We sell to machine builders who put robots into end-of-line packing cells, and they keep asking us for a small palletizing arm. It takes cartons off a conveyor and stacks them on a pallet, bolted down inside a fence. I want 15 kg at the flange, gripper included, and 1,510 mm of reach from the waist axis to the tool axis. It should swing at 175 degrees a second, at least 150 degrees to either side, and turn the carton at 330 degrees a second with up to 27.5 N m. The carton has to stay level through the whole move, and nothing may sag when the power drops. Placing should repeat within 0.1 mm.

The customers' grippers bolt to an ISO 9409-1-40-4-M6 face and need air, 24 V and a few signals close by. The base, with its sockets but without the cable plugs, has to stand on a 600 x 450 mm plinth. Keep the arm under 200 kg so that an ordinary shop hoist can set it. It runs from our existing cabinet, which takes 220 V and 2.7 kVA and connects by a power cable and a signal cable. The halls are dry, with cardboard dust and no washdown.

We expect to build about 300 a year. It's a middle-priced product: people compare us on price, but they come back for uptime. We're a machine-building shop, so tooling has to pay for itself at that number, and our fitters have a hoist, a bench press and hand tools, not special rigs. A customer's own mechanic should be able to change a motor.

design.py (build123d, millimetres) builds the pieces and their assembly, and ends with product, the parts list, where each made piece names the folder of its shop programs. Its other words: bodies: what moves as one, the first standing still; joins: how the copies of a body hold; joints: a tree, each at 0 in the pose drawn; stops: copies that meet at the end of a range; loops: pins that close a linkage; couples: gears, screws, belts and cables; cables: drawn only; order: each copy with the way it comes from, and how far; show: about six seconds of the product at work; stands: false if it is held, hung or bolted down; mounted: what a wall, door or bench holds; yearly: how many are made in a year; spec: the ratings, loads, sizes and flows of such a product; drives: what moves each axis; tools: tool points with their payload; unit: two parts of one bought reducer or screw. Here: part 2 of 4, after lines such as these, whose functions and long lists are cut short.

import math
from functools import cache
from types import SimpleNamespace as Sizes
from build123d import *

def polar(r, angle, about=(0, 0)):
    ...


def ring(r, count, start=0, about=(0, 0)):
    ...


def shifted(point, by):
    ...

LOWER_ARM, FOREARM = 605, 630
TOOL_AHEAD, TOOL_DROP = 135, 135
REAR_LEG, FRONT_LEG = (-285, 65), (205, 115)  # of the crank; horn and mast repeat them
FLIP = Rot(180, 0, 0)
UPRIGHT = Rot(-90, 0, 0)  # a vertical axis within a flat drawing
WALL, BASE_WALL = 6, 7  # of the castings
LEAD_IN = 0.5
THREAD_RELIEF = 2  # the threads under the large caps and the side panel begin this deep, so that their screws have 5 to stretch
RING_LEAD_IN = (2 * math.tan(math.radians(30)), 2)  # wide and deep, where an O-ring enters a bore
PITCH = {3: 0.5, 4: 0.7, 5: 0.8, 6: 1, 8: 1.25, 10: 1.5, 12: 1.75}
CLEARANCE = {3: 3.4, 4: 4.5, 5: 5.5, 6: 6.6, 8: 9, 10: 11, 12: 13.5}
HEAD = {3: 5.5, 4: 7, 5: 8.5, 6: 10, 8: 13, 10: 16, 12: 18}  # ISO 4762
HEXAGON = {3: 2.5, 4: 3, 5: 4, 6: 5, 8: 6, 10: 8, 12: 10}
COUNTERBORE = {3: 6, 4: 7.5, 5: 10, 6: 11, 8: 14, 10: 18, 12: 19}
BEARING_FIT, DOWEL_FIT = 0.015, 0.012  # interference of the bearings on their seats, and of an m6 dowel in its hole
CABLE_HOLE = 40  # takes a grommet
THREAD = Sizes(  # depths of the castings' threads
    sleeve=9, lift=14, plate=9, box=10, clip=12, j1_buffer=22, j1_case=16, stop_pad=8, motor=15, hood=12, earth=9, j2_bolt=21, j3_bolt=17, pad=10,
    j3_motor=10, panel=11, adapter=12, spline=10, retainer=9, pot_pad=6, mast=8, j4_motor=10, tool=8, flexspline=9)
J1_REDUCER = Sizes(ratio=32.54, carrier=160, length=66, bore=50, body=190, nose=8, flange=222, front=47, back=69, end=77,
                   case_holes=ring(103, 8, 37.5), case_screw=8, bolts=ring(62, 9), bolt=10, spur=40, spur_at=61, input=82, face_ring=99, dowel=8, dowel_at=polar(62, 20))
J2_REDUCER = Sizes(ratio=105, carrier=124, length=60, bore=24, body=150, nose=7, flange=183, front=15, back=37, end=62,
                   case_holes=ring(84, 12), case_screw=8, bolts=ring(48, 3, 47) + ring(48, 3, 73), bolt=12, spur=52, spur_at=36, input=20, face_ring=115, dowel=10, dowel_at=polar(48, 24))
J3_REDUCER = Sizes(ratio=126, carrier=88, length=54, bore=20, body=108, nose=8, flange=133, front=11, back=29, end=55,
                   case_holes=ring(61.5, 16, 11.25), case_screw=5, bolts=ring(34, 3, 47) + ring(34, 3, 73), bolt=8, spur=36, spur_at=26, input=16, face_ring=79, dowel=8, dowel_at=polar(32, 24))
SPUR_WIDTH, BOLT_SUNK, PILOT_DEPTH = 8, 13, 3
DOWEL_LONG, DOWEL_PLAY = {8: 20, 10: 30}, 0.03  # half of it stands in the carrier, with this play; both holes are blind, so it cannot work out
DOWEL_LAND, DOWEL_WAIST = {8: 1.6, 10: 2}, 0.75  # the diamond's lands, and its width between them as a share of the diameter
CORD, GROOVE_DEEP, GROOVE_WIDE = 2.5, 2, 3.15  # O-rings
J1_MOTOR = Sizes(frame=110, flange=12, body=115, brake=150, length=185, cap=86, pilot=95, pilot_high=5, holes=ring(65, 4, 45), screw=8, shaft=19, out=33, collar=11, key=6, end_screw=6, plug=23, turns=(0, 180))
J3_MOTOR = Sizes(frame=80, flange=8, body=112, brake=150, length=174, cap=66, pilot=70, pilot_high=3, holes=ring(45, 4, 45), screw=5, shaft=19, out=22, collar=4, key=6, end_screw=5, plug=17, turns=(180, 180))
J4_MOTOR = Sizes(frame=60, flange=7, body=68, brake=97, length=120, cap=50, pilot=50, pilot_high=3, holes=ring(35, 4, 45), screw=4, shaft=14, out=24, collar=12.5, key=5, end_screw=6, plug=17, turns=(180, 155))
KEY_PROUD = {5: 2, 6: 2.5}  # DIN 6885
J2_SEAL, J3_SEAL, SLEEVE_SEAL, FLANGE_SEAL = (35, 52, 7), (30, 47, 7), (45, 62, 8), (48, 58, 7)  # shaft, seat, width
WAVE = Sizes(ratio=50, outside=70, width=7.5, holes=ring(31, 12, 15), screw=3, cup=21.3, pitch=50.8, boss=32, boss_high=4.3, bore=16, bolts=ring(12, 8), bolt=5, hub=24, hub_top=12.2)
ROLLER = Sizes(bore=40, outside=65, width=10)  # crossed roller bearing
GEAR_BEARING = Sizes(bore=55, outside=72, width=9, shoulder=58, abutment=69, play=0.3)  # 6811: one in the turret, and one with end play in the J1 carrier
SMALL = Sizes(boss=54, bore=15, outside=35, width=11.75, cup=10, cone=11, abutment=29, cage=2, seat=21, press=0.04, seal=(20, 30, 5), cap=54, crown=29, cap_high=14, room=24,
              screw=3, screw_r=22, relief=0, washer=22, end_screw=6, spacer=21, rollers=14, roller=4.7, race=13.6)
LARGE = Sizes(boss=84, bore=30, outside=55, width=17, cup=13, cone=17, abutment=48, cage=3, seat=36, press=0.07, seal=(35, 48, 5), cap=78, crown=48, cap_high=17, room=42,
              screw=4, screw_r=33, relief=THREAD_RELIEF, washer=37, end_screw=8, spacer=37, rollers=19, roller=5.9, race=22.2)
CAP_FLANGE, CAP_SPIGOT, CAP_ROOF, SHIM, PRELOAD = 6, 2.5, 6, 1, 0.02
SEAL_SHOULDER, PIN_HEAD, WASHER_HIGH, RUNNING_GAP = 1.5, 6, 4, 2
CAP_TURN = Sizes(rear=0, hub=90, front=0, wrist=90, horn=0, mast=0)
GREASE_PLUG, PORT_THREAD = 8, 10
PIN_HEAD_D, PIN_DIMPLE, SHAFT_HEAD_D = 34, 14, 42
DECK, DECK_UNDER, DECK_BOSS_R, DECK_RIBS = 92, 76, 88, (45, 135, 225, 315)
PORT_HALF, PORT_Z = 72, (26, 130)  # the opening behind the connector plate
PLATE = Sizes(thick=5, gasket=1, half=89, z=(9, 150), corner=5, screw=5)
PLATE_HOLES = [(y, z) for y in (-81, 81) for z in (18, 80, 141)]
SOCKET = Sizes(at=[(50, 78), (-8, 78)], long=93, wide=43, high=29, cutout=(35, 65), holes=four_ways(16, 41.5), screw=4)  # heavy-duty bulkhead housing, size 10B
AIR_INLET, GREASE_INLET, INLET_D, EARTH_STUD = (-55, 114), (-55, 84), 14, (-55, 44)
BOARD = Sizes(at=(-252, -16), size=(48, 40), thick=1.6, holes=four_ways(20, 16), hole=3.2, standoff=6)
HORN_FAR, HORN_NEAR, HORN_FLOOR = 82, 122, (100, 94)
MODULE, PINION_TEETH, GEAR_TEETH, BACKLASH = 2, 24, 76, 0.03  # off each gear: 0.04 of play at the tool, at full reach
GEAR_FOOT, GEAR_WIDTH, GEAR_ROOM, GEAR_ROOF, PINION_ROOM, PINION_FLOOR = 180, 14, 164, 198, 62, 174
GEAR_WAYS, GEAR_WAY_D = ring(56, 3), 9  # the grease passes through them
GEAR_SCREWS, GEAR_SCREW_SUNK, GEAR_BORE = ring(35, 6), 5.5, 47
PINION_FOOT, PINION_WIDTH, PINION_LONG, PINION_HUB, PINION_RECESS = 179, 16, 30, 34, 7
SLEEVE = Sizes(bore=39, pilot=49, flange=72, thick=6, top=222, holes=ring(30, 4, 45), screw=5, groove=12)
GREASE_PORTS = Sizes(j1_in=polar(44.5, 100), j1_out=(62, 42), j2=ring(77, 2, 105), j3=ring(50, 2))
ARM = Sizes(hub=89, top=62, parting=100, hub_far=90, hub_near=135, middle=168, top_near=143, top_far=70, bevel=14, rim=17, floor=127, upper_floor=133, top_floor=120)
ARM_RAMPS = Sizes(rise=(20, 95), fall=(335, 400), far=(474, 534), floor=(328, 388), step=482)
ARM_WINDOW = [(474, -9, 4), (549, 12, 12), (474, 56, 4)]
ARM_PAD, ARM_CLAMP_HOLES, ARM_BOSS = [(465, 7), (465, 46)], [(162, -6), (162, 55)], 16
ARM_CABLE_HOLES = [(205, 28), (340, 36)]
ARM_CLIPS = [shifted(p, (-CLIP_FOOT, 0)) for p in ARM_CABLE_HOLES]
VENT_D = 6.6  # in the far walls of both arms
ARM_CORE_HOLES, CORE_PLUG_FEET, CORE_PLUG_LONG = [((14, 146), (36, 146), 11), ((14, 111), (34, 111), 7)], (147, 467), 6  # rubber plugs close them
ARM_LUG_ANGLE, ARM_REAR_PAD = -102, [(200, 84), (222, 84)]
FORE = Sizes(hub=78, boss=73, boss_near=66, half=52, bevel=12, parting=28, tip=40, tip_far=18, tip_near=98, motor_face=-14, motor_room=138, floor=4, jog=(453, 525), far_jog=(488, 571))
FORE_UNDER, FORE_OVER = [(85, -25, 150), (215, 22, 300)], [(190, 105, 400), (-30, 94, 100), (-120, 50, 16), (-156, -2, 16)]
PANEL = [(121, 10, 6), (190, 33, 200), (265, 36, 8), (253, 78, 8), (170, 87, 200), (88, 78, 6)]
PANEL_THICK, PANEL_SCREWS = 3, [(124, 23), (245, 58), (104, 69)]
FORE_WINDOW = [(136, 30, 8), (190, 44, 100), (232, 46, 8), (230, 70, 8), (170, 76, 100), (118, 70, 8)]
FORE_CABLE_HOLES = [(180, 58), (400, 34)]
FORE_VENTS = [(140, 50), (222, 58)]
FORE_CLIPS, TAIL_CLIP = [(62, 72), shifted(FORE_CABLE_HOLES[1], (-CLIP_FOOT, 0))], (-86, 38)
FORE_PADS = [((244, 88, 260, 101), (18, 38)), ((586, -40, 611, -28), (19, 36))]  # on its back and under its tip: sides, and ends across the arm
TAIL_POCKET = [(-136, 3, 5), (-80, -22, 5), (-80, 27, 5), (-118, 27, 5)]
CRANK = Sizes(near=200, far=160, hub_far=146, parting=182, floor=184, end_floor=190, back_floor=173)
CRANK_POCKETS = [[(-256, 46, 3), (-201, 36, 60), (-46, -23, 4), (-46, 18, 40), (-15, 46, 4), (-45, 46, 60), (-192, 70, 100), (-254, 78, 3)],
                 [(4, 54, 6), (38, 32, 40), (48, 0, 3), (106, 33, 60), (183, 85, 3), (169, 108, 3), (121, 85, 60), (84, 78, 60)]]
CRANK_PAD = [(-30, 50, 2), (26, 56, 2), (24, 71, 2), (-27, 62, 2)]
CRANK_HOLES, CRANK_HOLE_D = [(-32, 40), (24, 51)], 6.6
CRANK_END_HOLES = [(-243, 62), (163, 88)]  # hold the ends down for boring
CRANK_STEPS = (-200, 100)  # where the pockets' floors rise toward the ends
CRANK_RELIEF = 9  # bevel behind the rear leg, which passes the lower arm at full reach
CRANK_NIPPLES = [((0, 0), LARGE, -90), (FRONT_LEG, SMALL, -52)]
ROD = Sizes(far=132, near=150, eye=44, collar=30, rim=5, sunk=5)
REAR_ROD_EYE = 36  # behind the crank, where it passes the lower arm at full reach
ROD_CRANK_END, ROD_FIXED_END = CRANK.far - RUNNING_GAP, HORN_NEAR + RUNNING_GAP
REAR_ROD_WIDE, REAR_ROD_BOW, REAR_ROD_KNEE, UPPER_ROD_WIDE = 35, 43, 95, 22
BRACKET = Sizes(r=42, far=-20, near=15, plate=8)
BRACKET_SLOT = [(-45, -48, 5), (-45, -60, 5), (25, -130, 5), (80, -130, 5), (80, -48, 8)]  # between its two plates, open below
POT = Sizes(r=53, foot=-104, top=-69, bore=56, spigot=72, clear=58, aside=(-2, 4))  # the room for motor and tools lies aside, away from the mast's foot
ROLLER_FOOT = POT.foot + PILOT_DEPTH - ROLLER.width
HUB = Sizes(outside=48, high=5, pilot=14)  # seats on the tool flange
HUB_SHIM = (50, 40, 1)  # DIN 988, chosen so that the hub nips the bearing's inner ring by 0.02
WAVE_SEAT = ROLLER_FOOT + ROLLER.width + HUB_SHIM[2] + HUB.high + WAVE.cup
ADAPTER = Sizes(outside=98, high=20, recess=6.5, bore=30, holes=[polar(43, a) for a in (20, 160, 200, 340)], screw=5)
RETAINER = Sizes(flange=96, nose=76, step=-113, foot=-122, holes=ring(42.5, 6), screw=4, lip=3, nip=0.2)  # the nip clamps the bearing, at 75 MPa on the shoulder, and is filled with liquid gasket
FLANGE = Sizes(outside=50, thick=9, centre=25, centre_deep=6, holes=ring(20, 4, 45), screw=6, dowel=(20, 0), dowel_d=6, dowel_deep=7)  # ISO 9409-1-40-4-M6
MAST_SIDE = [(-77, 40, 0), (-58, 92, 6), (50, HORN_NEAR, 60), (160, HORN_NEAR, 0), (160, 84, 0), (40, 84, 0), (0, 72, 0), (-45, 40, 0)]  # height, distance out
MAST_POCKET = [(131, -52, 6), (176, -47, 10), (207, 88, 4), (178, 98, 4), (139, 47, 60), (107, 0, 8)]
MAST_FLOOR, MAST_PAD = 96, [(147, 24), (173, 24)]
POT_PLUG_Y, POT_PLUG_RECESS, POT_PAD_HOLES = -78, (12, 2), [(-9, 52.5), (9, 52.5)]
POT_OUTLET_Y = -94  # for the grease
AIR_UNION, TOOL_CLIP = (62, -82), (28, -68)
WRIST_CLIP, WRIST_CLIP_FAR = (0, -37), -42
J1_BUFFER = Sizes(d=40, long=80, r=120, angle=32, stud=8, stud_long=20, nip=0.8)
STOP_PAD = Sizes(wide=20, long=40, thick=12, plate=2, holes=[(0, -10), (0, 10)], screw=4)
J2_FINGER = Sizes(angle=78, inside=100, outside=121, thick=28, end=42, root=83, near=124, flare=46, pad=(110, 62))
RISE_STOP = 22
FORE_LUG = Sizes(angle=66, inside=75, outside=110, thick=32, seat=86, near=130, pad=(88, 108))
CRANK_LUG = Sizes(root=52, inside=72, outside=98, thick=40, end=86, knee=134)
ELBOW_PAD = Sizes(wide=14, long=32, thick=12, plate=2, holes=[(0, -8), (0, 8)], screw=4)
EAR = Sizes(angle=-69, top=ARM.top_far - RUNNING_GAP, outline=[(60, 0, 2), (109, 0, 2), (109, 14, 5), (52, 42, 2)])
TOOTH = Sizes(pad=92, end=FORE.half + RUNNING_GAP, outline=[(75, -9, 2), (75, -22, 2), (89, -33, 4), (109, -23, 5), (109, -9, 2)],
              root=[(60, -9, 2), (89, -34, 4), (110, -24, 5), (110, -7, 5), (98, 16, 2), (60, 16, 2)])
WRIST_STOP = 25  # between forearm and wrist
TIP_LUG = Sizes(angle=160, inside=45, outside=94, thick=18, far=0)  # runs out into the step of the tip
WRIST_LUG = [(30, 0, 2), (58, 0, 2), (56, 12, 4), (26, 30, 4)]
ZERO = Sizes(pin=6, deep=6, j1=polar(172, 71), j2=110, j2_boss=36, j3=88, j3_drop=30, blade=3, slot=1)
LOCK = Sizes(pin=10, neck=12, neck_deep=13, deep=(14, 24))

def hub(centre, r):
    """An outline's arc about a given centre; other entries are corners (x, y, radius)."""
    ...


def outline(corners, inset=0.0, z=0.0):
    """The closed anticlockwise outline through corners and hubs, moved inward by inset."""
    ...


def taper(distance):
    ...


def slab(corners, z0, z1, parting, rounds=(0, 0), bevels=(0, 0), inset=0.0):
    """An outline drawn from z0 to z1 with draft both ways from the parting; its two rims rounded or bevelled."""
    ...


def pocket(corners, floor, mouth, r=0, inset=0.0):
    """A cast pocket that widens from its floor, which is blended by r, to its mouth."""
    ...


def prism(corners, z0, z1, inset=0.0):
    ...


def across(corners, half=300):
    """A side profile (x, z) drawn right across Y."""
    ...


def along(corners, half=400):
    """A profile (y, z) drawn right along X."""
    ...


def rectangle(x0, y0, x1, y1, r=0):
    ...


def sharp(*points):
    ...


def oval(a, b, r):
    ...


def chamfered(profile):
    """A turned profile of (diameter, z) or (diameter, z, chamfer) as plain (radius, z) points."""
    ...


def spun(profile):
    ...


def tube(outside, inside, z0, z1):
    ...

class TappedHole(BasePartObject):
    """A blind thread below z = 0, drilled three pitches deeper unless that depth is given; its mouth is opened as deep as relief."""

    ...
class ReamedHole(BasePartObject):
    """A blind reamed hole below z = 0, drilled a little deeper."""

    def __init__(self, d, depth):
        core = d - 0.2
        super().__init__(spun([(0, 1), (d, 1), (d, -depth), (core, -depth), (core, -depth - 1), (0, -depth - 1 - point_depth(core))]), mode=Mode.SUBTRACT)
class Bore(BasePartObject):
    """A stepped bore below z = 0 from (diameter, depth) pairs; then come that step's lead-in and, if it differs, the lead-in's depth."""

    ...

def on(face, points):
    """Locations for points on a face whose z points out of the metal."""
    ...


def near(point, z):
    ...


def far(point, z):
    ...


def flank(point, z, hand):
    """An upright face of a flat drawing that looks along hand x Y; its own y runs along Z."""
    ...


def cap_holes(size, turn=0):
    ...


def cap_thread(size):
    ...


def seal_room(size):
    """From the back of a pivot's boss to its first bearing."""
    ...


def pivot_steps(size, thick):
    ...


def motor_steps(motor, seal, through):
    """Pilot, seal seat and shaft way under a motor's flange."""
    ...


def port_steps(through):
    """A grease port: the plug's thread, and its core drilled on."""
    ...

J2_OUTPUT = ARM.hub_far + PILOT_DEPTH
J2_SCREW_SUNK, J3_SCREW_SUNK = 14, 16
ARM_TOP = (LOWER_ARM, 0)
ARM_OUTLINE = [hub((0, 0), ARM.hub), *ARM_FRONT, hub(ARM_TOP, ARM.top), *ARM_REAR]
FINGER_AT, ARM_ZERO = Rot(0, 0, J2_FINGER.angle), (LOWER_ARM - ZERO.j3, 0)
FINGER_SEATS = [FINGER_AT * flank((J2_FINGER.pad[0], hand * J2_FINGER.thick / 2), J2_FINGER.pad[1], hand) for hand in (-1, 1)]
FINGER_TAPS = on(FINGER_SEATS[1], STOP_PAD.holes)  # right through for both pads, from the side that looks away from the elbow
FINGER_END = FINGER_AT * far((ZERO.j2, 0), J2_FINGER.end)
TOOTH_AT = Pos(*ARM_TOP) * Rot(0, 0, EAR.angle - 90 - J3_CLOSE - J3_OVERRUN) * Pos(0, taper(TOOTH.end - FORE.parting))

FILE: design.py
TOOTH_SEAT = TOOTH_AT * flank((TOOTH.pad, -ELBOW_PAD.thick), TOOTH.end + ELBOW_PAD.wide / 2, 1) * Rot(0, 0, 90)
SHOULDER_POCKET = [hub((0, 0), ARM.hub - ARM.rim + 1), (145, -29, 18), (143, 69, 18)]


def lower_arm_rough(stock=0):
    ramp = ARM_RAMPS
    side = sharp((-100, ARM.hub_far), (ramp.far[0], ARM.hub_far), (ramp.far[1], ARM.top_far + 1), (700, ARM.top_far + 1), (700, ARM.top_near - 1), (ramp.fall[1], ARM.top_near - 1),
                 (ramp.fall[0] - 10, ARM.middle + 4.6), (ramp.rise[1] + 10, ARM.middle + 5), (ramp.rise[0], ARM.hub_near), (-100, ARM.hub_near))
    upper = [(ramp.floor[0], -19, 15), (459, -23, 300), hub(ARM_TOP, ARM.top - 9), (453, 77, 240), (ramp.floor[0], 68, 15)]
    floor = [(ramp.floor[0] - 2, ARM.middle, 0), (ramp.floor[1], ARM.upper_floor, 30), (ramp.step, ARM.upper_floor, 4), (ramp.step + 8, ARM.top_floor, 4), (700, ARM.top_floor, 0), (700, 200, 0), (ramp.floor[0] - 2, 200, 0)]
    with BuildPart() as arm:
        add(slab(ARM_OUTLINE, 60, ARM.middle, ARM.parting, bevels=(0, ARM.bevel)) & across(side))
        add(pocket(SHOULDER_POCKET, ARM.floor, ARM.middle + 1, 3), mode=Mode.SUBTRACT)
        add(pocket(upper, 110, ARM.middle + 1) & across(floor), mode=Mode.SUBTRACT)
        add(pocket(ARM_WINDOW, ARM.parting + 1, ARM.upper_floor + 1, 2), mode=Mode.SUBTRACT)
        add(slab(oval(*ARM_PAD, 8), ARM.upper_floor - 2, ARM.upper_floor + 4, ARM.upper_floor, (0, 1)))
        add(slab([hub(ARM_TOP, 28)], ARM.top_floor - 2, ARM.top_near, ARM.top_floor))
        add(slab([hub((0, 0), 72)], ARM.hub_far - 1 - stock, ARM.parting, ARM.parting))
        add(slab([hub(ARM_TOP, 54)], ARM.top_far - stock, ARM.parting, ARM.parting))
        add(pocket([hub((0, 0), 34)], ARM.parting - 1, 80, 3), mode=Mode.SUBTRACT)
        add(Rot(0, 0, ARM_LUG_ANGLE) * slab([(80, -22, 2), (108, -12, 3), (108, 12, 3), (80, 22, 2)], ARM.hub_far + 2, ARM.hub_near - 10, ARM.parting, (0, 1.5)))
        add(slab(oval(*ARM_REAR_PAD, 8), ARM.parting, ARM.middle - 22, ARM.parting, (0, 2)))
        finger, half = J2_FINGER, J2_FINGER.thick / 2 + 3
        root = [(ARM.hub - 10, -finger.flare / 2, 2), (finger.outside + 1, -half, 4), (finger.outside + 1, half, 4), (ARM.hub - 10, finger.flare / 2, 2)]
        slope = sharp((0, finger.root), (finger.outside + 1, finger.root), (finger.outside + 1, ARM.parting), (ARM.hub - 6, finger.near), (0, finger.near))
        add(FINGER_AT * (slab(root, finger.root, finger.near, ARM.parting) & across(slope)))
        add(FINGER_AT * slab(rectangle(finger.inside - 1.5, -half, finger.outside + 0.5, half, 3), finger.end, finger.root + 1, ARM.parting))
        add(slab([hub(ARM_ZERO, 10)], ARM.top_far, ARM.parting, ARM.parting))
        add([TOOTH_AT * slab(corners, end, ARM.parting, ARM.parting) for corners, end in ((TOOTH.root, ARM.top_far + 1), (TOOTH.outline, TOOTH.end - stock))])
    return arm.part


def lower_arm_room():
    ramp = ARM_RAMPS
    side = sharp((72, ARM.hub_far + WALL), (ramp.far[0] - 8, ARM.hub_far + WALL), (ramp.far[0] - 8, ARM.upper_floor - WALL), (ramp.floor[1] - 4, ARM.upper_floor - WALL),
                 (ramp.floor[0] - 14, ARM.middle + 2), (155, ARM.middle + 2), (155, ARM.floor - WALL), (72, ARM.floor - WALL))
    with BuildPart() as room:
        add(slab(ARM_OUTLINE, 80, ARM.middle - WALL, ARM.parting, bevels=(0, ARM.bevel - 4), inset=WALL) & across(side))
        add([prism([hub(p, 9)], ARM.middle - ARM_BOSS, ARM.middle) for p in ARM_CLAMP_HOLES] + [prism([hub(p, 8)], ARM.upper_floor + 4 - ARM_BOSS, ARM.middle) for p in ARM_PAD], mode=Mode.SUBTRACT)
        add(Plane.YZ.location * prism(oval(*ARM_CORE_HOLES[0]), 138, 175))
        add(Plane.YZ.location * prism(oval(*ARM_CORE_HOLES[1]), ramp.far[0] - 20, ramp.far[0] + 8))
        add([prism([hub(p, CABLE_HOLE / 2)], ARM.hub_far - 5, ARM.hub_far + 12) for p in ARM_CABLE_HOLES])
    return room.part


J3_OUTPUT = ARM.top_far + PILOT_DEPTH
ARM_HUB_SEAT, ARM_TOP_SEAT = far((0, 0), ARM.hub_far - 1), far(ARM_TOP, ARM.top_far)
ARM_HUB_STEPS = ((J2_REDUCER.carrier, J2_OUTPUT - ARM.hub_far + 1, LEAD_IN),)
ARM_TOP_STEPS = ((J3_REDUCER.carrier, PILOT_DEPTH, LEAD_IN), (SHAFT_HEAD_D + 1, PILOT_DEPTH + PIN_HEAD + 1), (LARGE.seat, ARM.top_near - ARM.top_far + 1, LEAD_IN))
ARM_DOWELS = [(far((0, 0), J2_OUTPUT), J2_REDUCER), (far(ARM_TOP, J3_OUTPUT), J3_REDUCER)]
ARM_VENTS = [far(p, ARM.hub_far) for p in ARM_CLAMP_HOLES + ARM_PAD]
ARM_TAPS = on(Pos(0, 0, ARM.middle), ARM_CLAMP_HOLES) + on(Pos(0, 0, ARM.upper_floor + 4), ARM_PAD)


def make_lower_arm():
    with BuildPart() as arm:
        add(lower_arm_rough())
        add(lower_arm_room(), mode=Mode.SUBTRACT)
        with Locations(ARM_HUB_SEAT):
            Bore(*ARM_HUB_STEPS)
        with Locations(*on(far((0, 0), J2_OUTPUT), J2_REDUCER.bolts)):
            TappedHole(J2_REDUCER.bolt, THREAD.j2_bolt)
        with Locations(ARM_TOP_SEAT):
            Bore(*ARM_TOP_STEPS)
        with Locations(*on(far(ARM_TOP, J3_OUTPUT), J3_REDUCER.bolts)):
            TappedHole(J3_REDUCER.bolt, THREAD.j3_bolt)
        for face, unit in ARM_DOWELS:
            with Locations(face * Pos(*unit.dowel_at)):
                ReamedHole(unit.dowel, DOWEL_LONG[unit.dowel] / 2)
        for seat in FINGER_SEATS:
            add(seat * prism(rectangle(-20, -STOP_PAD.long, 20, J2_FINGER.root - J2_FINGER.pad[1] - 1), 0, 10), mode=Mode.SUBTRACT)
        with Locations(*FINGER_TAPS):
            Bore((STOP_PAD.screw, J2_FINGER.thick))
        add(TOOTH_SEAT * prism(rectangle(-ELBOW_PAD.wide, -ELBOW_PAD.long, ARM.top_far - TOOTH.end - ELBOW_PAD.wide / 2, ELBOW_PAD.long), 0, 10), mode=Mode.SUBTRACT)
        with Locations(*on(TOOTH_SEAT, ELBOW_PAD.holes)):
            TappedHole(ELBOW_PAD.screw, THREAD.stop_pad)
        for place, deep in zip((FINGER_END, far(ARM_ZERO, ARM.top_far)), LOCK.deep):
            with Locations(place):
                ReamedHole(LOCK.pin, deep)
        with Locations(*ARM_TAPS):
            Bore((6, THREAD.pad), (6 - PITCH[6], ARM_BOSS + 1))
        with Locations(*ARM_VENTS):
            Bore((VENT_D, WALL + 1))
        with Locations(*[far(p, ARM.hub_far) for p in ARM_CLIPS]):
            Bore((6, WALL + 1))
    return arm.part


FORE_TIP = (FOREARM, 0)
FORE_OUTLINE = [hub((0, 0), FORE.hub), *FORE_UNDER, hub(FORE_TIP, FORE.tip), *FORE_OVER]
FORE_LUG_AT, EAR_AT, FORE_ZERO = Rot(0, 0, FORE_LUG.angle), Rot(0, 0, EAR.angle), polar(ZERO.j3, ZERO.j3_drop - 90)
FORE_LUG_OUTLINE = rectangle(FORE_LUG.inside, -STOP_PAD.thick - FORE_LUG.thick - 2, FORE_LUG.outside, 4 - STOP_PAD.thick, 4)
FORE_LUG_SEAT = FORE_LUG_AT * flank((FORE_LUG.pad[0], -STOP_PAD.thick), FORE_LUG.pad[1], 1)
TIP_LUG_AT = Pos(*FORE_TIP) * Rot(0, 0, TIP_LUG.angle) * Pos(0, taper(FORE.parting))  # its drafted face lies flat on the wrist's lug


def forearm_form(wall=0):
    """The chamfered beam, whose tip steps out toward the rods; with wall, the same inside the walls."""
    step = (FORE.tip_near - FORE.half) / (FORE.jog[1] - FORE.jog[0])
    sections = []
    for x in (FORE.jog[0] - 40, FOREARM + 60):
        face, low, high = FORE.half + (x - FORE.jog[0]) * step - 1.2 * wall, 2 - (x - FORE.jog[0]) * 0.148 + wall / 2, 55 - (x - FORE.jog[0]) * 0.148 - wall / 2
        sections.append(Wire.make_polygon([(x, low, face), (x, high, face), (x, high + 200, face - 200), (x, low - 200, face - 200)]))
    cut = sharp((FORE.far_jog[0] - 20 - wall, -FORE.half - 17), (700, -FORE.half - 17), (700, FORE.tip_far + wall), (FORE.far_jog[1] - wall, FORE.tip_far + wall))
    with BuildPart() as form:
        add(slab(FORE_OUTLINE, wall - FORE.half, FORE.half - wall, FORE.parting, bevels=(FORE.bevel - wall / 2,) * 2, inset=wall))
        tip = slab(FORE_OUTLINE, FORE.parting, FORE.tip_near - 1 - wall, FORE.parting, inset=wall)
        add(tip & Solid.make_loft(sections, ruled=True))
        add(across(cut), mode=Mode.SUBTRACT)
    return form.part


def forearm_rough(stock=0):
    with BuildPart() as arm:
        add(forearm_form())
        add(slab([hub((0, 0), FORE.boss)], FORE.parting, FORE.boss_near + stock, FORE.parting))
        add(slab([hub(FORE_TIP, FORE.tip - 2)], FORE.tip_near - 5, FORE.tip_near + stock, FORE.tip_near - 5))
        add(pocket([hub((0, 0), FORE.motor_room / 2 + 1.5)], FORE.motor_face - stock, -FORE.half - 1), mode=Mode.SUBTRACT)
        add(pocket(TAIL_POCKET, FORE.parting - 2, -FORE.half - 1, 3), mode=Mode.SUBTRACT)
        add([slab(rectangle(*sides, 3), *ends, FORE.parting, (1.5, 1.5)) for sides, ends in FORE_PADS])
        add(FORE_LUG_AT * slab(FORE_LUG_OUTLINE, FORE.parting, FORE_LUG.near, FORE.parting))
        add(TIP_LUG_AT * slab(rectangle(TIP_LUG.inside, -TIP_LUG.thick, TIP_LUG.outside, 0, 2), TIP_LUG.far, FORE.tip_far + 2, FORE.parting))
        add(EAR_AT * slab(EAR.outline, FORE.parting, EAR.top + stock, FORE.parting))
    return arm.part


def forearm_room():
    with BuildPart() as room:
        add(forearm_form(WALL) & (prism(rectangle(0, -100, FOREARM - 62, 150), -60, 100) - prism([hub((0, 0), FORE.hub + 2)], -70, 110)))
        add([prism([hub(p, 7)], FORE.half - 16, FORE.half) for p in PANEL_SCREWS] + [prism([hub(p, 10)], -FORE.half, -FORE.half + 20) for p in FORE_CLIPS], mode=Mode.SUBTRACT)
        add(FORE_LUG_AT * prism(FORE_LUG_OUTLINE, FORE.half - 18, FORE.half, -3), mode=Mode.SUBTRACT)
        add(prism(FORE_WINDOW, FORE.half - 20, FORE.half + 5))
        add([prism([hub(p, CABLE_HOLE / 2)], -FORE.half - 5, -FORE.half + 14) for p in FORE_CABLE_HOLES])
    return room.part


FORE_FRONT, FORE_BACK, FORE_CAP = near((0, 0), FORE.boss_near), far((0, 0), FORE.motor_face), near(FORE_TIP, FORE.tip_near)
FORE_FACED = 2 * FORE.boss + 2
FORE_MOTOR_FLOOR = FORE.motor_room + 1.4  # where the drafted wall meets the machined face
J3_STEPS = ((J3_REDUCER.flange + 1, FORE.boss_near - J3_OUTPUT + J3_REDUCER.back), (J3_REDUCER.body, FORE.boss_near - FORE.floor, *RING_LEAD_IN))
J3_MOTOR_STEPS = motor_steps(J3_MOTOR, J3_SEAL, FORE.floor - FORE.motor_face)


def make_forearm():
    with BuildPart() as arm:
        add(forearm_rough())
        add(forearm_room(), mode=Mode.SUBTRACT)
        with Locations(FORE_FRONT):
            Bore(*J3_STEPS)
        with Locations(near((0, 0), EAR.top)):
            Bore((FORE_FACED, EAR.top - FORE.boss_near))
        with Locations(FORE_BACK):
            Bore(*J3_MOTOR_STEPS)
            with Locations(*J3_REDUCER.case_holes):
                Bore((COUNTERBORE[J3_REDUCER.case_screw], J3_SCREW_SUNK), (CLEARANCE[J3_REDUCER.case_screw], FORE.boss_near - FORE.motor_face))
            with Locations(*J3_MOTOR.holes):
                TappedHole(J3_MOTOR.screw, THREAD.j3_motor)
            with Locations(*GREASE_PORTS.j3):
                Bore(*port_steps(FORE.floor - FORE.motor_face))
        with Locations(FORE_CAP):
            Bore(*pivot_steps(LARGE, FORE.tip_near - FORE.tip_far))
            with Locations(*cap_holes(LARGE, CAP_TURN.wrist)):
                TappedHole(LARGE.screw, cap_thread(LARGE), relief=LARGE.relief)
        with Locations(*on(Pos(0, 0, FORE.half), PANEL_SCREWS)):
            TappedHole(4, THREAD.panel, relief=THREAD_RELIEF)
        with Locations(*[far(p, -FORE.half) for p in FORE_VENTS]):
            Bore((VENT_D, WALL + 1))
        with Locations(*[far(p, -FORE.half) for p in (*FORE_CLIPS, TAIL_CLIP)]):
            TappedHole(6, THREAD.clip)
        add(FORE_LUG_SEAT * prism(rectangle(-30, FORE_LUG.seat - FORE_LUG.pad[1], 30, STOP_PAD.long), 0, 10), mode=Mode.SUBTRACT)
        with Locations(*on(FORE_LUG_SEAT, STOP_PAD.holes)):
            TappedHole(STOP_PAD.screw, THREAD.stop_pad)
        with Locations(far(FORE_ZERO, FORE.parting)):
            Bore((LOCK.neck, LOCK.neck_deep), (LOCK.pin, EAR.top - FORE.parting))
    return arm.part


CRANK_OUTLINE = [hub((0, 0), LARGE.boss / 2), (58, -6, 40), (110, 26, 100), hub(FRONT_LEG, SMALL.boss / 2 + 1), (120, 93, 60), (83, 86, 60), (-40, 53, 120), (-190, 78, 200), hub(REAR_LEG, SMALL.boss / 2 + 1), (-201, 28, 100)]
CRANK_PIVOTS = [(REAR_LEG, SMALL, CRANK.far, CAP_TURN.rear), ((0, 0), LARGE, CRANK.hub_far, CAP_TURN.hub), (FRONT_LEG, SMALL, CRANK.far, CAP_TURN.front)]
CRANK_LUG_AT = Rot(0, 0, FORE_LUG.angle + RISE_STOP)
CRANK_PORTS = [Plane((*polar(size.boss / 2 + 3, angle, at), CRANK.parting), z_dir=(*polar(1, angle), 0)).location for at, size, angle in CRANK_NIPPLES]


def port_depth(size):
    return (size.boss - size.outside) / 2 + 5

def crank_rough(stock=0):
    left, right = CRANK_STEPS
    back = sharp((-350, CRANK.far), (-170, CRANK.far), (-50, CRANK.hub_far), (60, CRANK.hub_far), (160, CRANK.far), (300, CRANK.far), (300, 220), (-350, 220))
    floor = sharp((-300, CRANK.end_floor), (left - 8, CRANK.end_floor), (left + 8, CRANK.floor), (right - 15, CRANK.floor), (right + 15, CRANK.end_floor), (250, CRANK.end_floor), (250, 220), (-300, 220))
    with BuildPart() as crank:
        add(slab(CRANK_OUTLINE, 140, CRANK.near - 1, CRANK.parting, (0, 2)) & across(back))
        low, c = REAR_LEG[1] - SMALL.boss / 2, CRANK_RELIEF
        wedge = along(sharp((low - 20, CRANK.far - 10), (low + c + 10, CRANK.far - 10), (low - 20, CRANK.far + c + 20)), 80)
        add(Pos(*REAR_LEG) * Rot(0, 0, -5) * Pos(0, -REAR_LEG[1]) * wedge, mode=Mode.SUBTRACT)
        add(slab(CRANK_PAD, CRANK.far, CRANK.near - 2, CRANK.parting))
        for corners in CRANK_POCKETS:
            add(pocket(corners, CRANK.floor - 2, CRANK.near) & across(floor), mode=Mode.SUBTRACT)
            add(pocket(corners, CRANK.back_floor, 140, 2), mode=Mode.SUBTRACT)
        add([slab([hub(at, size.cap / 2)], CRANK.floor - 4, CRANK.near + stock, CRANK.near - 10) for at, size, _, _ in CRANK_PIVOTS])
        add([slab([hub(at, size.outside / 2)], back - stock, CRANK.parting, CRANK.parting) for at, size, back, _ in CRANK_PIVOTS])
        lug = CRANK_LUG
        side = sharp((lug.inside, lug.end), (lug.outside, lug.end), (lug.outside, lug.knee), (lug.inside, CRANK.parting), (lug.root, CRANK.parting), (lug.root, CRANK.hub_far + 1), (lug.inside, CRANK.hub_far + 1))
        add(CRANK_LUG_AT * Pos(0, lug.thick / 2) * across(side, lug.thick / 2))
        add([port * Rot(0, 0, 30) * spun([(0, -8), (20, -8), (14, 0), (0, 0)]) for port in CRANK_PORTS])
    return crank.part


def make_crank():
    with BuildPart() as crank:
        add(crank_rough())
        for at, size, back, turn in CRANK_PIVOTS:
            with Locations(near(at, CRANK.near)):
                Bore(*pivot_steps(size, CRANK.near - back))
                with Locations(*cap_holes(size, turn)):
                    TappedHole(size.screw, cap_thread(size), relief=size.relief)
        for port, (_, size, _) in zip(CRANK_PORTS, CRANK_NIPPLES):
            with Locations(port):
                Bore(*port_steps(port_depth(size)))
        with Locations(*on(Pos(0, 0, CRANK.end_floor), CRANK_HOLES + CRANK_END_HOLES)):
            Bore((CRANK_HOLE_D, CRANK.end_floor - CRANK.back_floor + 2))
    return crank.part


ROD_PARTING = (ROD.far + ROD.near) / 2
REAR_ROD_PATH = [(0, 0), (REAR_ROD_KNEE, REAR_ROD_BOW), (LOWER_ARM - REAR_ROD_KNEE, REAR_ROD_BOW), (LOWER_ARM, 0)]


def rod_rough(path, wide, crank_end, crank_eye, stock=0):
    """A ribbed bar along path with an eye at each end; each eye has a collar on the side of its bearings."""
    def band(half, short):
        way = Vector(*path[1]) - Vector(*path[0])
        skip = way.normalized() * short
        knees = [(x + hand * half * math.tan(math.atan2(way.Y, way.X) / 2), y) for (x, y), hand in zip(path[1:-1], (1, -1))]
        over = [(2 * p[0] - k[0], p[1] + half, 20) for p, k in zip(path[1:-1], knees)]
        return [hub((skip.X, skip.Y), half), *[(x, y - half, 20) for x, y in knees], hub((path[-1][0] - skip.X, skip.Y), half), *over[::-1]]
    with BuildPart() as rod:
        add(slab(band(wide / 2, 0), ROD.far + 0.5, ROD.near - 0.5, ROD_PARTING, (1.5, 1.5)))
        sunk = band(wide / 2 - ROD.rim, ROD.eye / 2 + wide / 2)
        add([pocket(sunk, ROD.near - ROD.sunk, ROD.near, 2), pocket(sunk, ROD.far + ROD.sunk, ROD.far, 2)], mode=Mode.SUBTRACT)
        for end in (path[0], path[-1]):
            if end == path[crank_end]:
                add([slab([hub(end, crank_eye / 2)], ROD.far - stock, ROD.near, ROD_PARTING, (0, 1.5)), slab([hub(end, ROD.collar / 2)], ROD_PARTING, ROD_CRANK_END, ROD_PARTING)])
            else:
                add([slab([hub(end, ROD.eye / 2)], ROD.far, ROD.near + stock, ROD_PARTING, (1.5, 0)), slab([hub(end, ROD.collar / 2)], ROD_FIXED_END, ROD_PARTING, ROD_PARTING)])
    return rod.part


def rear_rod_rough(stock=0):
    return rod_rough(REAR_ROD_PATH, REAR_ROD_WIDE, -1, REAR_ROD_EYE, stock)


def upper_rod_rough(stock=0):
    return rod_rough([(0, 0), FORE_TIP], UPPER_ROD_WIDE, 0, ROD.eye, stock)


REAR_ROD_EYES = [near((0, 0), ROD.near), far(ARM_TOP, ROD.far)]
UPPER_ROD_EYES = [near(FORE_TIP, ROD.near), far((0, 0), ROD.far)]
EYE_LONG = ROD.near - ROD_FIXED_END


def make_rear_rod():
    with BuildPart() as rod:
        add(rear_rod_rough())
        with Locations(*REAR_ROD_EYES):
            Bore((SMALL.seat, EYE_LONG, LEAD_IN))
    return rod.part


def make_upper_rod():
    with BuildPart() as rod:
        add(upper_rod_rough())
        with Locations(*UPPER_ROD_EYES):
            Bore((SMALL.seat, EYE_LONG, LEAD_IN))
    return rod.part


J4_AXIS = Pos(TOOL_AHEAD, 0, 0) * UPRIGHT  # z up the tool axis from the height of the wrist pivot


def wrist_rough(stock=0):
    mast = [(112, -80, 2), (183, -80, 2), (190, -40, 40), hub(FRONT_LEG, SMALL.boss / 2 + 1), (130, 54, 60), (98, 4, 10), (97, -20, 10)]
    floor = sharp((-60, 84), (2, MAST_FLOOR + 5), (14, MAST_FLOOR), (150, MAST_FLOOR), (150, 140), (-60, 140))
    with BuildPart() as wrist:
        add(slab(mast, 30, HORN_NEAR - 1, HORN_FAR) & along(MAST_SIDE))
        add(pocket(MAST_POCKET, 70, 130) & along(floor), mode=Mode.SUBTRACT)
        add(slab([hub(FRONT_LEG, SMALL.boss / 2)], HORN_FAR - stock, HORN_NEAR, HORN_FAR))
        add(slab(oval(FRONT_LEG, (174, 50), 4), 90, HORN_NEAR - 2, HORN_FAR) & along(sharp((52, 90), (120, 90), (120, 125), (94, 125), (52, MAST_FLOOR - 1))))
        add(slab(oval(*MAST_PAD, 9), MAST_FLOOR - 2, MAST_FLOOR + 6, MAST_FLOOR, (0, 1)))
        shelf = slab([(62, -12, 4), (76, -80, 4), (135, -80, 2), (108, -16, 2)], 0, 90, 0)
        add(shelf & along([(-82, 0, 0), (0, 0, 0), (0, 92, 0), (-22, 92, 8), (-82, 42, 0)]))
        add(slab([hub((0, 0), BRACKET.r), (50, -103, 8), (100, -103, 2), (100, -60, 2), (70, -12, 20)], BRACKET.far + 1, BRACKET.near, 0, (2, 2)))
        add(slab([hub((0, 0), 28)], BRACKET.far - stock, 0, 0))
        add(Rot(0, 0, TIP_LUG.angle + WRIST_STOP) * slab(WRIST_LUG, BRACKET.far + 1, BRACKET.near, 0))
        add(slab([hub(WRIST_CLIP, 7.5)], WRIST_CLIP_FAR, BRACKET.far + 3, BRACKET.far))
        add(J4_AXIS * tube(2 * POT.r, 0, POT.foot - stock, POT.top + stock))
        add(slab(rectangle(TOOL_AHEAD - 15, POT.foot - 8, TOOL_AHEAD + 15, POT.top - 1, 2), 40, POT.r + 4, 40, (0, 1)))
        add(slab(rectangle(TOOL_AHEAD + 40, POT.foot + 3, TOOL_AHEAD + POT.r + 6, POT.top - 1, 2), -13, 13, 0, (1, 1)))
        add(slab(rectangle(TOOL_AHEAD + 38, POT.foot + 10, TOOL_AHEAD + POT.r, POT.top - 1, 2), 0, 28, 0, (0, 1.5)))
        add(J4_AXIS * Pos(*POT.aside) * tube(2 * POT.clear, 0, POT.top + stock, 0), mode=Mode.SUBTRACT)
        add(J4_AXIS * tube(2 * POT.clear + 20, 0, POT.foot - 20, POT.foot - stock), mode=Mode.SUBTRACT)
    return wrist.part


def bracket_slot():
    return slab(BRACKET_SLOT, BRACKET.far + 1 + BRACKET.plate, BRACKET.near - BRACKET.plate, 0, (2, 2))


POT_TOP, POT_UNDER = J4_AXIS * Pos(0, 0, POT.top), J4_AXIS * Pos(0, 0, POT.foot) * FLIP
POT_TOP_STEPS = ((WAVE.outside, POT.top - WAVE_SEAT, LEAD_IN), (POT.bore, POT.top - POT.foot - PILOT_DEPTH + 1))
BRACKET_STEPS = ((LARGE.seat, BRACKET.near - BRACKET.far + 1, LEAD_IN),)
POT_UNDER_STEPS = ((POT.spigot, PILOT_DEPTH, LEAD_IN),)
MAST_CAP, BRACKET_SEAT = far(FRONT_LEG, HORN_FAR), far((0, 0), BRACKET.far)
POT_PORT, POT_PORT_DEPTH = near((TOOL_AHEAD, POT_PLUG_Y), POT.r + 4), POT.r + 6 - POT.bore / 2
POT_OUTLET, POT_OUTLET_DEPTH = far((TOOL_AHEAD, POT_OUTLET_Y), -POT.r), POT.r + 2 - POT.bore / 2
BRACKET_TAPS = [(4, far(AIR_UNION, BRACKET.far + 1)), (6, far(TOOL_CLIP, BRACKET.far + 1))]


def make_wrist_housing():
    with BuildPart() as wrist:
        add(wrist_rough())
        add(bracket_slot(), mode=Mode.SUBTRACT)
        with Locations(POT_TOP):
            Bore(*POT_TOP_STEPS)
            with Locations(*ADAPTER.holes):
                TappedHole(ADAPTER.screw, THREAD.adapter)
        with Locations(*on(J4_AXIS * Pos(0, 0, WAVE_SEAT), WAVE.holes)):
            TappedHole(WAVE.screw, THREAD.spline)
        with Locations(POT_UNDER):
            Bore(*POT_UNDER_STEPS)
            with Locations(*RETAINER.holes):
                TappedHole(RETAINER.screw, THREAD.retainer)
            with Locations(*POT_PAD_HOLES):
                TappedHole(3, THREAD.pot_pad)
        with Locations(BRACKET_SEAT):
            Bore(*BRACKET_STEPS)
        with Locations(MAST_CAP):
            Bore(*pivot_steps(SMALL, HORN_NEAR - HORN_FAR))
            with Locations(*cap_holes(SMALL, CAP_TURN.mast)):
                TappedHole(SMALL.screw, cap_thread(SMALL))
        with Locations(*on(Pos(0, 0, MAST_FLOOR + 6), MAST_PAD)):
            TappedHole(6, THREAD.mast)
        with Locations(POT_PORT):
            Bore(POT_PLUG_RECESS, *port_steps(POT_PORT_DEPTH))
        with Locations(POT_OUTLET):
            Bore(*port_steps(POT_OUTLET_DEPTH))
        for d, place in BRACKET_TAPS:
            with Locations(place):
                Bore((d, BRACKET.plate))
        with Locations(far(WRIST_CLIP, WRIST_CLIP_FAR)):
            TappedHole(6, THREAD.clip)
    return wrist.part


# ================================================================ turned pieces
# Profiles of (diameter, z, chamfer): up the outside, then down the inside.
def cap_profile(size):
    roof = size.cap_high - CAP_ROOF
    return [(size.outside - 0.04, -CAP_SPIGOT, LEAD_IN), (size.outside - 0.04, 0), (size.cap, 0, 0.3), (size.cap, CAP_FLANGE, 0.8), (size.crown, CAP_FLANGE), (size.crown, size.cap_high, 1.5),
            (0, size.cap_high), (0, roof), (size.room, roof), (size.room, size.cage + 0.5 - CAP_SPIGOT), (size.abutment, size.cage + 0.5 - CAP_SPIGOT), (size.abutment, -CAP_SPIGOT, 0.3)]


def pivot_cap(size):
    with BuildPart() as cap:
        add(spun(cap_profile(size)))
        with Locations(*on(Pos(0, 0, CAP_FLANGE), cap_holes(size))):
            Bore((COUNTERBORE[size.screw], size.screw), (CLEARANCE[size.screw], CAP_FLANGE))
        with Locations((0, 0, size.cap_high)):
            Bore((GREASE_PLUG, CAP_ROOF))
    return cap.part


def make_small_cap():
    return pivot_cap(SMALL)


def make_large_cap():
    return pivot_cap(LARGE)


def stack_top(thick):
    """The back of the outer bearing, on which the cap's spigot presses."""
    return thick + SHIM - CAP_SPIGOT + PRELOAD


def shaft_profile(size, head, behind, thick):
    """z = 0 is the face of the boss that the shaft enters; its head lies behind that. The seal's track is thinner than the press seat, and passes it untouched."""
    shoulder, end = seal_room(size) + size.width - size.cone, thick + SHIM - CAP_SPIGOT - size.width + size.cone - 0.5
    seat, track, journal = size.seat + size.press, size.seal[0], size.bore + BEARING_FIT
    return [(0, -behind - PIN_HEAD), (head, -behind - PIN_HEAD, 1.5), (head, -behind, 0.3), (seat, -behind), (seat, -RUNNING_GAP - 1.5), (track, -RUNNING_GAP), (track, shoulder, 0.8),
            (journal, shoulder), (journal, end, LEAD_IN), (0, end)]


ROD_PIN = shaft_profile(SMALL, PIN_HEAD_D, RUNNING_GAP + EYE_LONG, CRANK.near - CRANK.far)
ELBOW_SHAFT = shaft_profile(LARGE, SHAFT_HEAD_D, CRANK.hub_far - J3_OUTPUT - PIN_HEAD - 1, CRANK.near - CRANK.hub_far)
WRIST_SHAFT = shaft_profile(LARGE, SHAFT_HEAD_D, FORE.tip_far - BRACKET.far, FORE.tip_near - FORE.tip_far)
END_THREAD, DIMPLE_DEEP = 14, 3


def pivot_shaft(profile, size):
    with BuildPart() as shaft:
        add(spun(profile))
        with Locations((0, 0, profile[-1][1])):
            TappedHole(size.end_screw, END_THREAD)
        with Locations(far((0, 0), profile[0][1])):
            Bore((PIN_DIMPLE, DIMPLE_DEEP))
    return shaft.part


def make_rod_pin():
    return pivot_shaft(ROD_PIN, SMALL)


def make_elbow_shaft():
    return pivot_shaft(ELBOW_SHAFT, LARGE)


def make_wrist_shaft():
    return pivot_shaft(WRIST_SHAFT, LARGE)


def ring_profile(outside, inside, high, edge=0.3):
    return [(outside, 0, edge), (outside, high, edge), (inside, high, edge), (inside, 0, edge)]


def spacer_profile(size, thick):
    return ring_profile(size.spacer, size.bore + 0.2, stack_top(thick) - seal_room(size) - 2 * size.width)


ROD_SPACER, ELBOW_SPACER, WRIST_SPACER = spacer_profile(SMALL, CRANK.near - CRANK.far), spacer_profile(LARGE, CRANK.near - CRANK.hub_far), spacer_profile(LARGE, FORE.tip_near - FORE.tip_far)
SMALL_WASHER, LARGE_WASHER = (ring_profile(size.washer, CLEARANCE[size.end_screw], WASHER_HIGH) for size in (SMALL, LARGE))


def turned(profile):
    with BuildPart() as piece:
        with BuildSketch(Plane.XZ):
            Polygon(*chamfered(profile), align=None)
        revolve(axis=Axis.Z)
    return piece.part


def make_rod_spacer():
    return turned(ROD_SPACER)


def make_elbow_spacer():
    return turned(ELBOW_SPACER)


def make_wrist_spacer():
    return turned(WRIST_SPACER)


def make_small_washer():
    return turned(SMALL_WASHER)


def make_large_washer():
    return turned(LARGE_WASHER)


SLEEVE_LONG, SLEEVE_PILOT = SLEEVE.top - DECK_UNDER, DECK - DECK_UNDER
CABLE_SLEEVE = [(SLEEVE.flange, -SLEEVE.thick, 0.5), (SLEEVE.flange, 0, 0.3), (SLEEVE.pilot - 0.04, 0), (SLEEVE.pilot - 0.04, SLEEVE_PILOT, 1), (SLEEVE_SEAL[0], SLEEVE_PILOT),
                (SLEEVE_SEAL[0], SLEEVE_LONG, 1), (SLEEVE.bore, SLEEVE_LONG, 1.5), (SLEEVE.bore, -SLEEVE.thick, 3)]


def make_cable_sleeve():
    with BuildPart() as sleeve:
        add(spun(CABLE_SLEEVE))
        add(tube(SLEEVE.pilot + 2, SLEEVE.pilot - 2 * GROOVE_DEEP, SLEEVE.groove - GROOVE_WIDE, SLEEVE.groove), mode=Mode.SUBTRACT)
        with Locations(*SLEEVE.holes):
            Bore((CLEARANCE[SLEEVE.screw], SLEEVE.thick))
    return sleeve.part


def tooth_gaps(teeth, high):
    """The gaps of a 20 degree involute spur gear with a tooth on +X."""
    pitch = MODULE * teeth / 2
    base, root = pitch * math.cos(math.radians(20)), pitch - 1.25 * MODULE
    involute = lambda r: math.degrees(math.tan(math.acos(base / r)) - math.acos(base / r))
    half = lambda r: 90 / teeth + math.degrees(BACKLASH / 2 / pitch) + involute(r) - involute(pitch)
    start = max(base, root)
    radii = [start + (pitch + 1.2 * MODULE - start) * k / 5 for k in range(6)]
    flanks = [[Vector(*polar(r, hand * half(r))) for r in radii] for hand in (-1, 1)]
    feet = [Vector(*polar(root, hand * half(start))) for hand in (-1, 1)]
    edges = [Edge.make_spline(flank) for flank in flanks] + [Edge.make_line(flanks[0][-1], flanks[1][-1]), Edge.make_line(*feet)]
    edges += [Edge.make_line(foot, flank[0]) for foot, flank in zip(feet, flanks) if base > root]
    gap = Solid.extrude(Face(Wire(edges)), (0, 0, high))
    return [Rot(0, 0, (k + 0.5) * 360 / teeth) * gap for k in range(teeth)]


GEAR_SHOULDER, GEAR_JOURNAL = GEAR_ROOF - GEAR_FOOT, GEAR_BEARING.bore + BEARING_FIT
CENTRE_GEAR = [(MODULE * (GEAR_TEETH + 2), 0, 0.5), (MODULE * (GEAR_TEETH + 2), GEAR_WIDTH, 0.5), (GEAR_BEARING.shoulder, GEAR_WIDTH), (GEAR_BEARING.shoulder, GEAR_SHOULDER),
               (GEAR_JOURNAL, GEAR_SHOULDER), (GEAR_JOURNAL, GEAR_SHOULDER + GEAR_BEARING.width - 0.5, LEAD_IN), (GEAR_BORE, GEAR_SHOULDER + GEAR_BEARING.width - 0.5, 0.5),
               (GEAR_BORE, PILOT_DEPTH), (J1_REDUCER.input, PILOT_DEPTH), (J1_REDUCER.input, 0, LEAD_IN)]
PINION = [(MODULE * (PINION_TEETH + 2), 0, 0.5), (MODULE * (PINION_TEETH + 2), PINION_WIDTH, 0.5), (PINION_HUB, PINION_WIDTH), (PINION_HUB, PINION_LONG, 0.5),
          (J1_MOTOR.shaft, PINION_LONG, LEAD_IN), (J1_MOTOR.shaft, PINION_RECESS), (SMALL.washer + 1, PINION_RECESS), (SMALL.washer + 1, 0, 0.3)]


def keyway_top(motor):
    return motor.shaft / 2 + KEY_PROUD[motor.key] + 0.3


def keyway(motor, z0, z1):
    return prism(rectangle(0, -motor.key / 2, keyway_top(motor), motor.key / 2), z0, z1)


def make_centre_gear():
    with BuildPart() as gear:
        add(spun(CENTRE_GEAR))
        add(tooth_gaps(GEAR_TEETH, GEAR_WIDTH), mode=Mode.SUBTRACT)
        with Locations(*on(Pos(0, 0, GEAR_WIDTH), GEAR_SCREWS)):
            Bore((COUNTERBORE[5], GEAR_SCREW_SUNK), (CLEARANCE[5], GEAR_WIDTH))
        with Locations(*GEAR_WAYS):
            Hole(GEAR_WAY_D / 2)
    return gear.part


def make_pinion():
    with BuildPart() as pinion:
        add(spun(PINION))
        add(tooth_gaps(PINION_TEETH, PINION_WIDTH), mode=Mode.SUBTRACT)
        add(keyway(J1_MOTOR, 0, PINION_LONG), mode=Mode.SUBTRACT)
    return pinion.part


FLANGE_SHOULDER = ROLLER_FOOT + TOOL_DROP
FLANGE_TOP = FLANGE_SHOULDER + ROLLER.width + HUB_SHIM[2]
TOOL_FLANGE = [(FLANGE.outside, 0, 0.5), (FLANGE.outside, FLANGE.thick, 0.5), (FLANGE_SEAL[0], FLANGE.thick), (FLANGE_SEAL[0], FLANGE_SHOULDER, 0.8), (ROLLER.bore, FLANGE_SHOULDER), (ROLLER.bore, FLANGE_TOP, 0.3),
               (HUB.pilot, FLANGE_TOP, 0.3), (HUB.pilot, FLANGE_TOP - PILOT_DEPTH), (0, FLANGE_TOP - PILOT_DEPTH), (0, FLANGE.centre_deep), (FLANGE.centre, FLANGE.centre_deep), (FLANGE.centre, 0, LEAD_IN)]
OUTPUT_HUB = [(HUB.pilot - 0.02, -2.5, LEAD_IN), (HUB.pilot - 0.02, 0), (HUB.outside, 0, 0.3), (HUB.outside, HUB.high, 0.3), (WAVE.bore - 0.02, HUB.high), (WAVE.bore - 0.02, HUB.high + PILOT_DEPTH, LEAD_IN),
              (8, HUB.high + PILOT_DEPTH), (8, -2.5)]
CLAMP_RING = ring_profile(40, 8, 3)  # it overhangs the flexspline's boss, 3.4 clear of the diaphragm
RETAINER_STEP, RETAINER_FACE = RETAINER.step - RETAINER.foot, POT.foot - RETAINER.nip - RETAINER.foot
BEARING_RETAINER = [(RETAINER.nose, 0, 1), (RETAINER.nose, RETAINER_STEP), (RETAINER.flange, RETAINER_STEP, 1), (RETAINER.flange, RETAINER_FACE, 0.3), (POT.spigot - 0.03, RETAINER_FACE),
                    (POT.spigot - 0.03, RETAINER_FACE + PILOT_DEPTH - 0.3, LEAD_IN), (ROLLER.outside, RETAINER_FACE + PILOT_DEPTH - 0.3, LEAD_IN), (ROLLER.outside, ROLLER_FOOT - RETAINER.foot),
                    (FLANGE_SEAL[1], ROLLER_FOOT - RETAINER.foot, 0.3), (FLANGE_SEAL[1], RETAINER.lip), (FLANGE_SEAL[0] + 3, RETAINER.lip), (FLANGE_SEAL[0] + 3, 0, 0.3)]
MOTOR_ADAPTER = [(ADAPTER.outside, 0, 0.5), (ADAPTER.outside, ADAPTER.high, 1), (J4_MOTOR.pilot, ADAPTER.high, LEAD_IN), (J4_MOTOR.pilot, ADAPTER.high - J4_MOTOR.pilot_high - 1),
                 (ADAPTER.bore, ADAPTER.high - J4_MOTOR.pilot_high - 1), (ADAPTER.bore, ADAPTER.recess), (WAVE.outside, ADAPTER.recess), (WAVE.outside, 0, LEAD_IN)]


FLANGE_SLOT = [(0, FLANGE.outside / 2 - ZERO.slot), (0, FLANGE.outside / 2 + ZERO.blade)]  # the J4 zero slots
RETAINER_SLOT = [(0, FLANGE_SEAL[0] / 2 - ZERO.blade), (0, RETAINER.nose / 2 + ZERO.blade)]


def make_tool_flange():
    with BuildPart() as flange:
        add(spun(TOOL_FLANGE))
        with Locations(*on(FLIP, FLANGE.holes)):
            TappedHole(FLANGE.screw, THREAD.tool)
        with Locations(*on(FLIP, [FLANGE.dowel])):
            Bore((FLANGE.dowel_d, FLANGE.dowel_deep), (FLANGE.dowel_d - 0.2, FLANGE.dowel_deep + 1))
        with Locations(*on(Pos(0, 0, FLANGE_TOP), WAVE.bolts)):
            TappedHole(WAVE.bolt, THREAD.flexspline)
        add(prism(oval(*FLANGE_SLOT, ZERO.blade / 2), 0, FLANGE.thick), mode=Mode.SUBTRACT)
    return flange.part


def make_output_hub():
    with BuildPart() as part:
        add(spun(OUTPUT_HUB))
        with Locations(*on(Pos(0, 0, HUB.high), WAVE.bolts)):
            Bore((CLEARANCE[WAVE.bolt], HUB.high))
    return part.part


def make_clamp_ring():
    with BuildPart() as part:
        add(spun(CLAMP_RING))
        with Locations(*WAVE.bolts):
            Hole(CLEARANCE[WAVE.bolt] / 2)
    return part.part


def make_bearing_retainer():
    with BuildPart() as retainer:
        add(spun(BEARING_RETAINER))
        with Locations(*on(far((0, 0), RETAINER_STEP), RETAINER.holes)):
            Bore((COUNTERBORE[RETAINER.screw], RETAINER.screw), (CLEARANCE[RETAINER.screw], RETAINER_FACE - RETAINER_STEP))
        add(prism(oval(*RETAINER_SLOT, ZERO.blade / 2), 0, ZERO.slot), mode=Mode.SUBTRACT)
    return retainer.part


def make_motor_adapter():
    with BuildPart() as adapter:
        add(spun(MOTOR_ADAPTER))
        with Locations((0, 0, ADAPTER.high)):
            with Locations(*ADAPTER.holes):
                Bore((CLEARANCE[ADAPTER.screw], ADAPTER.high))
            with Locations(*J4_MOTOR.holes):
                TappedHole(J4_MOTOR.screw, THREAD.j4_motor)
    return adapter.part


# ================================================================ flat pieces
PLATE_OUTLINE = rectangle(-PLATE.half, PLATE.z[0], PLATE.half, PLATE.z[1], PLATE.corner)
SOCKET_CUTOUTS = [rectangle(x - SOCKET.cutout[0] / 2, y - SOCKET.cutout[1] / 2, x + SOCKET.cutout[0] / 2, y + SOCKET.cutout[1] / 2, 2) for x, y in SOCKET.at]
SOCKET_HOLES = [shifted(at, p) for at in SOCKET.at for p in SOCKET.holes]
PLATE_CLEAR_HOLES, PLATE_TAPS = [(CLEARANCE[PLATE.screw], PLATE_HOLES), (INLET_D + 0.5, [AIR_INLET, GREASE_INLET])], [(SOCKET.screw, SOCKET_HOLES), (5, [EARTH_STUD])]
GASKET_WINDOW = rectangle(-PORT_HALF, PORT_Z[0], PORT_HALF, PORT_Z[1], 6)


def flat(corners, thick, holes, windows=()):
    with BuildPart() as sheet:
        with BuildSketch():
            add(Face(outline(corners)))
            for window in windows:
                add(Face(outline(window)), mode=Mode.SUBTRACT)
            for d, points in holes:
                with Locations(*points):
                    Circle(d / 2, mode=Mode.SUBTRACT)
        extrude(amount=thick)
    return sheet.part


def make_side_panel():
    return flat(PANEL, PANEL_THICK, [(CLEARANCE[4], PANEL_SCREWS)])


def shim_holes(size):
    return [(size.outside + 0.2, [(0, 0)]), (CLEARANCE[size.screw], cap_holes(size))]


def make_small_shim():
    return flat([hub((0, 0), SMALL.cap / 2)], SHIM, shim_holes(SMALL))


def make_large_shim():
    return flat([hub((0, 0), LARGE.cap / 2)], SHIM, shim_holes(LARGE))


def make_connector_plate():
    return flat(PLATE_OUTLINE, PLATE.thick, PLATE_CLEAR_HOLES + PLATE_TAPS, SOCKET_CUTOUTS)


def make_plate_gasket():
    return flat(PLATE_OUTLINE, PLATE.gasket, [(CLEARANCE[PLATE.screw], PLATE_HOLES)], [GASKET_WINDOW])


def make_battery_board():
    return flat(rectangle(-BOARD.size[0] / 2, -BOARD.size[1] / 2, BOARD.size[0] / 2, BOARD.size[1] / 2), BOARD.thick, [(BOARD.hole, BOARD.holes)])


# ================================================================ bought parts
def hexagon(across_flats, z0, z1):
    return prism(sharp(*ring(across_flats / math.sqrt(3), 6)), z0, z1)


def make_screw(d, length):
    """ISO 4762; the head bears on z = 0."""
    with BuildPart() as screw:
        add(spun([(0, -length), (d, -length, d / 12), (d, 0), (HEAD[d], 0), (HEAD[d], d, d / 10), (0, d)]))
        add(hexagon(HEXAGON[d], 0.45 * d, d), mode=Mode.SUBTRACT)
    return screw.part


def make_grease_plug():
    """ISO 4026 M8 x 6."""
    with BuildPart() as plug:
        add(spun([(0, -6), (GREASE_PLUG, -6, 0.6), (GREASE_PLUG, 0), (0, 0)]))
        add(hexagon(4, -2.4, 0), mode=Mode.SUBTRACT)
    return plug.part


def make_dowel(d):
    """A round m6 shank under a diamond head, whose lands look along Y."""
    long, land, waist = DOWEL_LONG[d], DOWEL_LAND[d] / 2, DOWEL_WAIST * d / 2
    tip = math.sqrt((d / 2)**2 - land**2) * waist / (waist - land)
    with BuildPart() as pin:
        add(spun([(0, 0), (d + DOWEL_FIT, 0, 0.8), (d + DOWEL_FIT, long / 2), (d, long / 2), (d, long, 0.8), (0, long)]))
        with BuildSketch(Plane.XY.offset(long / 2)):
            Circle(d)
            Polygon((waist, 0), (0, tip), (-waist, 0), (0, -tip), align=None, mode=Mode.SUBTRACT)
        extrude(amount=long / 2, mode=Mode.SUBTRACT)
    return pin.part


def make_j1_buffer():
    """Bonded to a plate with a stud, which seats on z = 0."""
    b = J1_BUFFER
    return turned([(0, -b.stud_long), (b.stud, -b.stud_long, 0.7), (b.stud, 0), (b.d, 0), (b.d, b.long, 2), (0, b.long)])


def make_stop_pad(pad):
    """Bonded to a steel plate, which seats on z = 0."""
    with BuildPart() as block:
        with BuildSketch():
            RectangleRounded(pad.wide, pad.long, 2)
        extrude(amount=pad.thick)
        with Locations(*on(Pos(0, 0, pad.thick), pad.holes)):
            CounterBoreHole(CLEARANCE[pad.screw] / 2, COUNTERBORE[pad.screw] / 2, pad.thick - pad.plate)
    return block.part


def make_o_ring(bore):
    with BuildPart() as seal:
        Torus((bore + CORD) / 2, CORD / 2)
    return seal.part


def make_lip_seal(shaft, seat, width):
    """Its air side lies on z = 0."""
    lip = (seat - shaft) / 2
    return turned([(seat, 0, 0.4), (seat, width, 0.4), (seat - 0.5 * lip, width), (seat - 0.5 * lip, 0.3 * width), (shaft + 0.7 * lip, 0.3 * width), (shaft + 0.7 * lip, 0.95 * width),
                   (shaft + 0.4 * lip, 0.95 * width), (shaft, 0.72 * width), (shaft + 0.4 * lip, 0.3 * width), (shaft + 0.4 * lip, 0)])


RACE_SLOPE = 0.25


def make_bearing_cup(size):
    """The outer ring of a taper roller bearing; its thick end lies on z = 0."""
    return turned([(size.outside, 0, 0.5), (size.outside, size.cup), (2 * (size.race + size.cup * RACE_SLOPE), size.cup), (2 * size.race, 0)])


def make_bearing_cone(size):
    """The inner ring with its rollers."""
    front, lean = size.width - size.cone, math.atan(RACE_SLOPE)
    low, high = front + 1.5, size.width - 2
    track = lambda z: size.race + z * RACE_SLOPE - (size.roller - 0.1) / math.cos(lean)
    middle = (low + high) / 2 - 0.2
    with BuildPart() as cone:
        add(spun([(size.bore, front), (2 * track(low) + 1.4, front), (2 * track(low) + 1.4, low), (2 * track(low), low), (2 * track(high), high), (2 * track(high) + 3, high), (2 * track(high) + 3, size.width), (size.bore, size.width, 0.5)]))
        centre = size.race + middle * RACE_SLOPE - (size.roller / 2 + 0.04) / math.cos(lean)
        with Locations(*[Rot(0, 0, 360 * k / size.rollers) * Pos(centre, 0, middle) * Rot(0, math.degrees(lean), 0) for k in range(size.rollers)]):
            Cylinder(size.roller / 2, 0.8 * (high - low))
    return cone.part


def make_bearing_ring(size, outer):
    """A ring of a ball or crossed roller bearing; the inner one carries the rolling bodies as a band"""
    middle, deep, w = (size.bore + size.outside) / 2, (size.outside - size.bore) / 4, size.width
    if outer:
        return turned([(size.outside, 0, 0.4), (size.outside, w, 0.4), (middle + 2, w), (middle + 2, 0.8 * w), (middle + deep + 0.1, w / 2), (middle + 2, 0.2 * w), (middle + 2, 0)])
    return turned([(size.bore, 0, 0.4), (middle - 2, 0), (middle - 2, 0.2 * w), (middle + 1.9, 0.2 * w), (middle + deep, w / 2), (middle + 1.9, 0.8 * w), (middle - 2, 0.8 * w), (middle - 2, w), (size.bore, w, 0.4)])

def case_ring_z(unit):
    return unit.back + 4.5
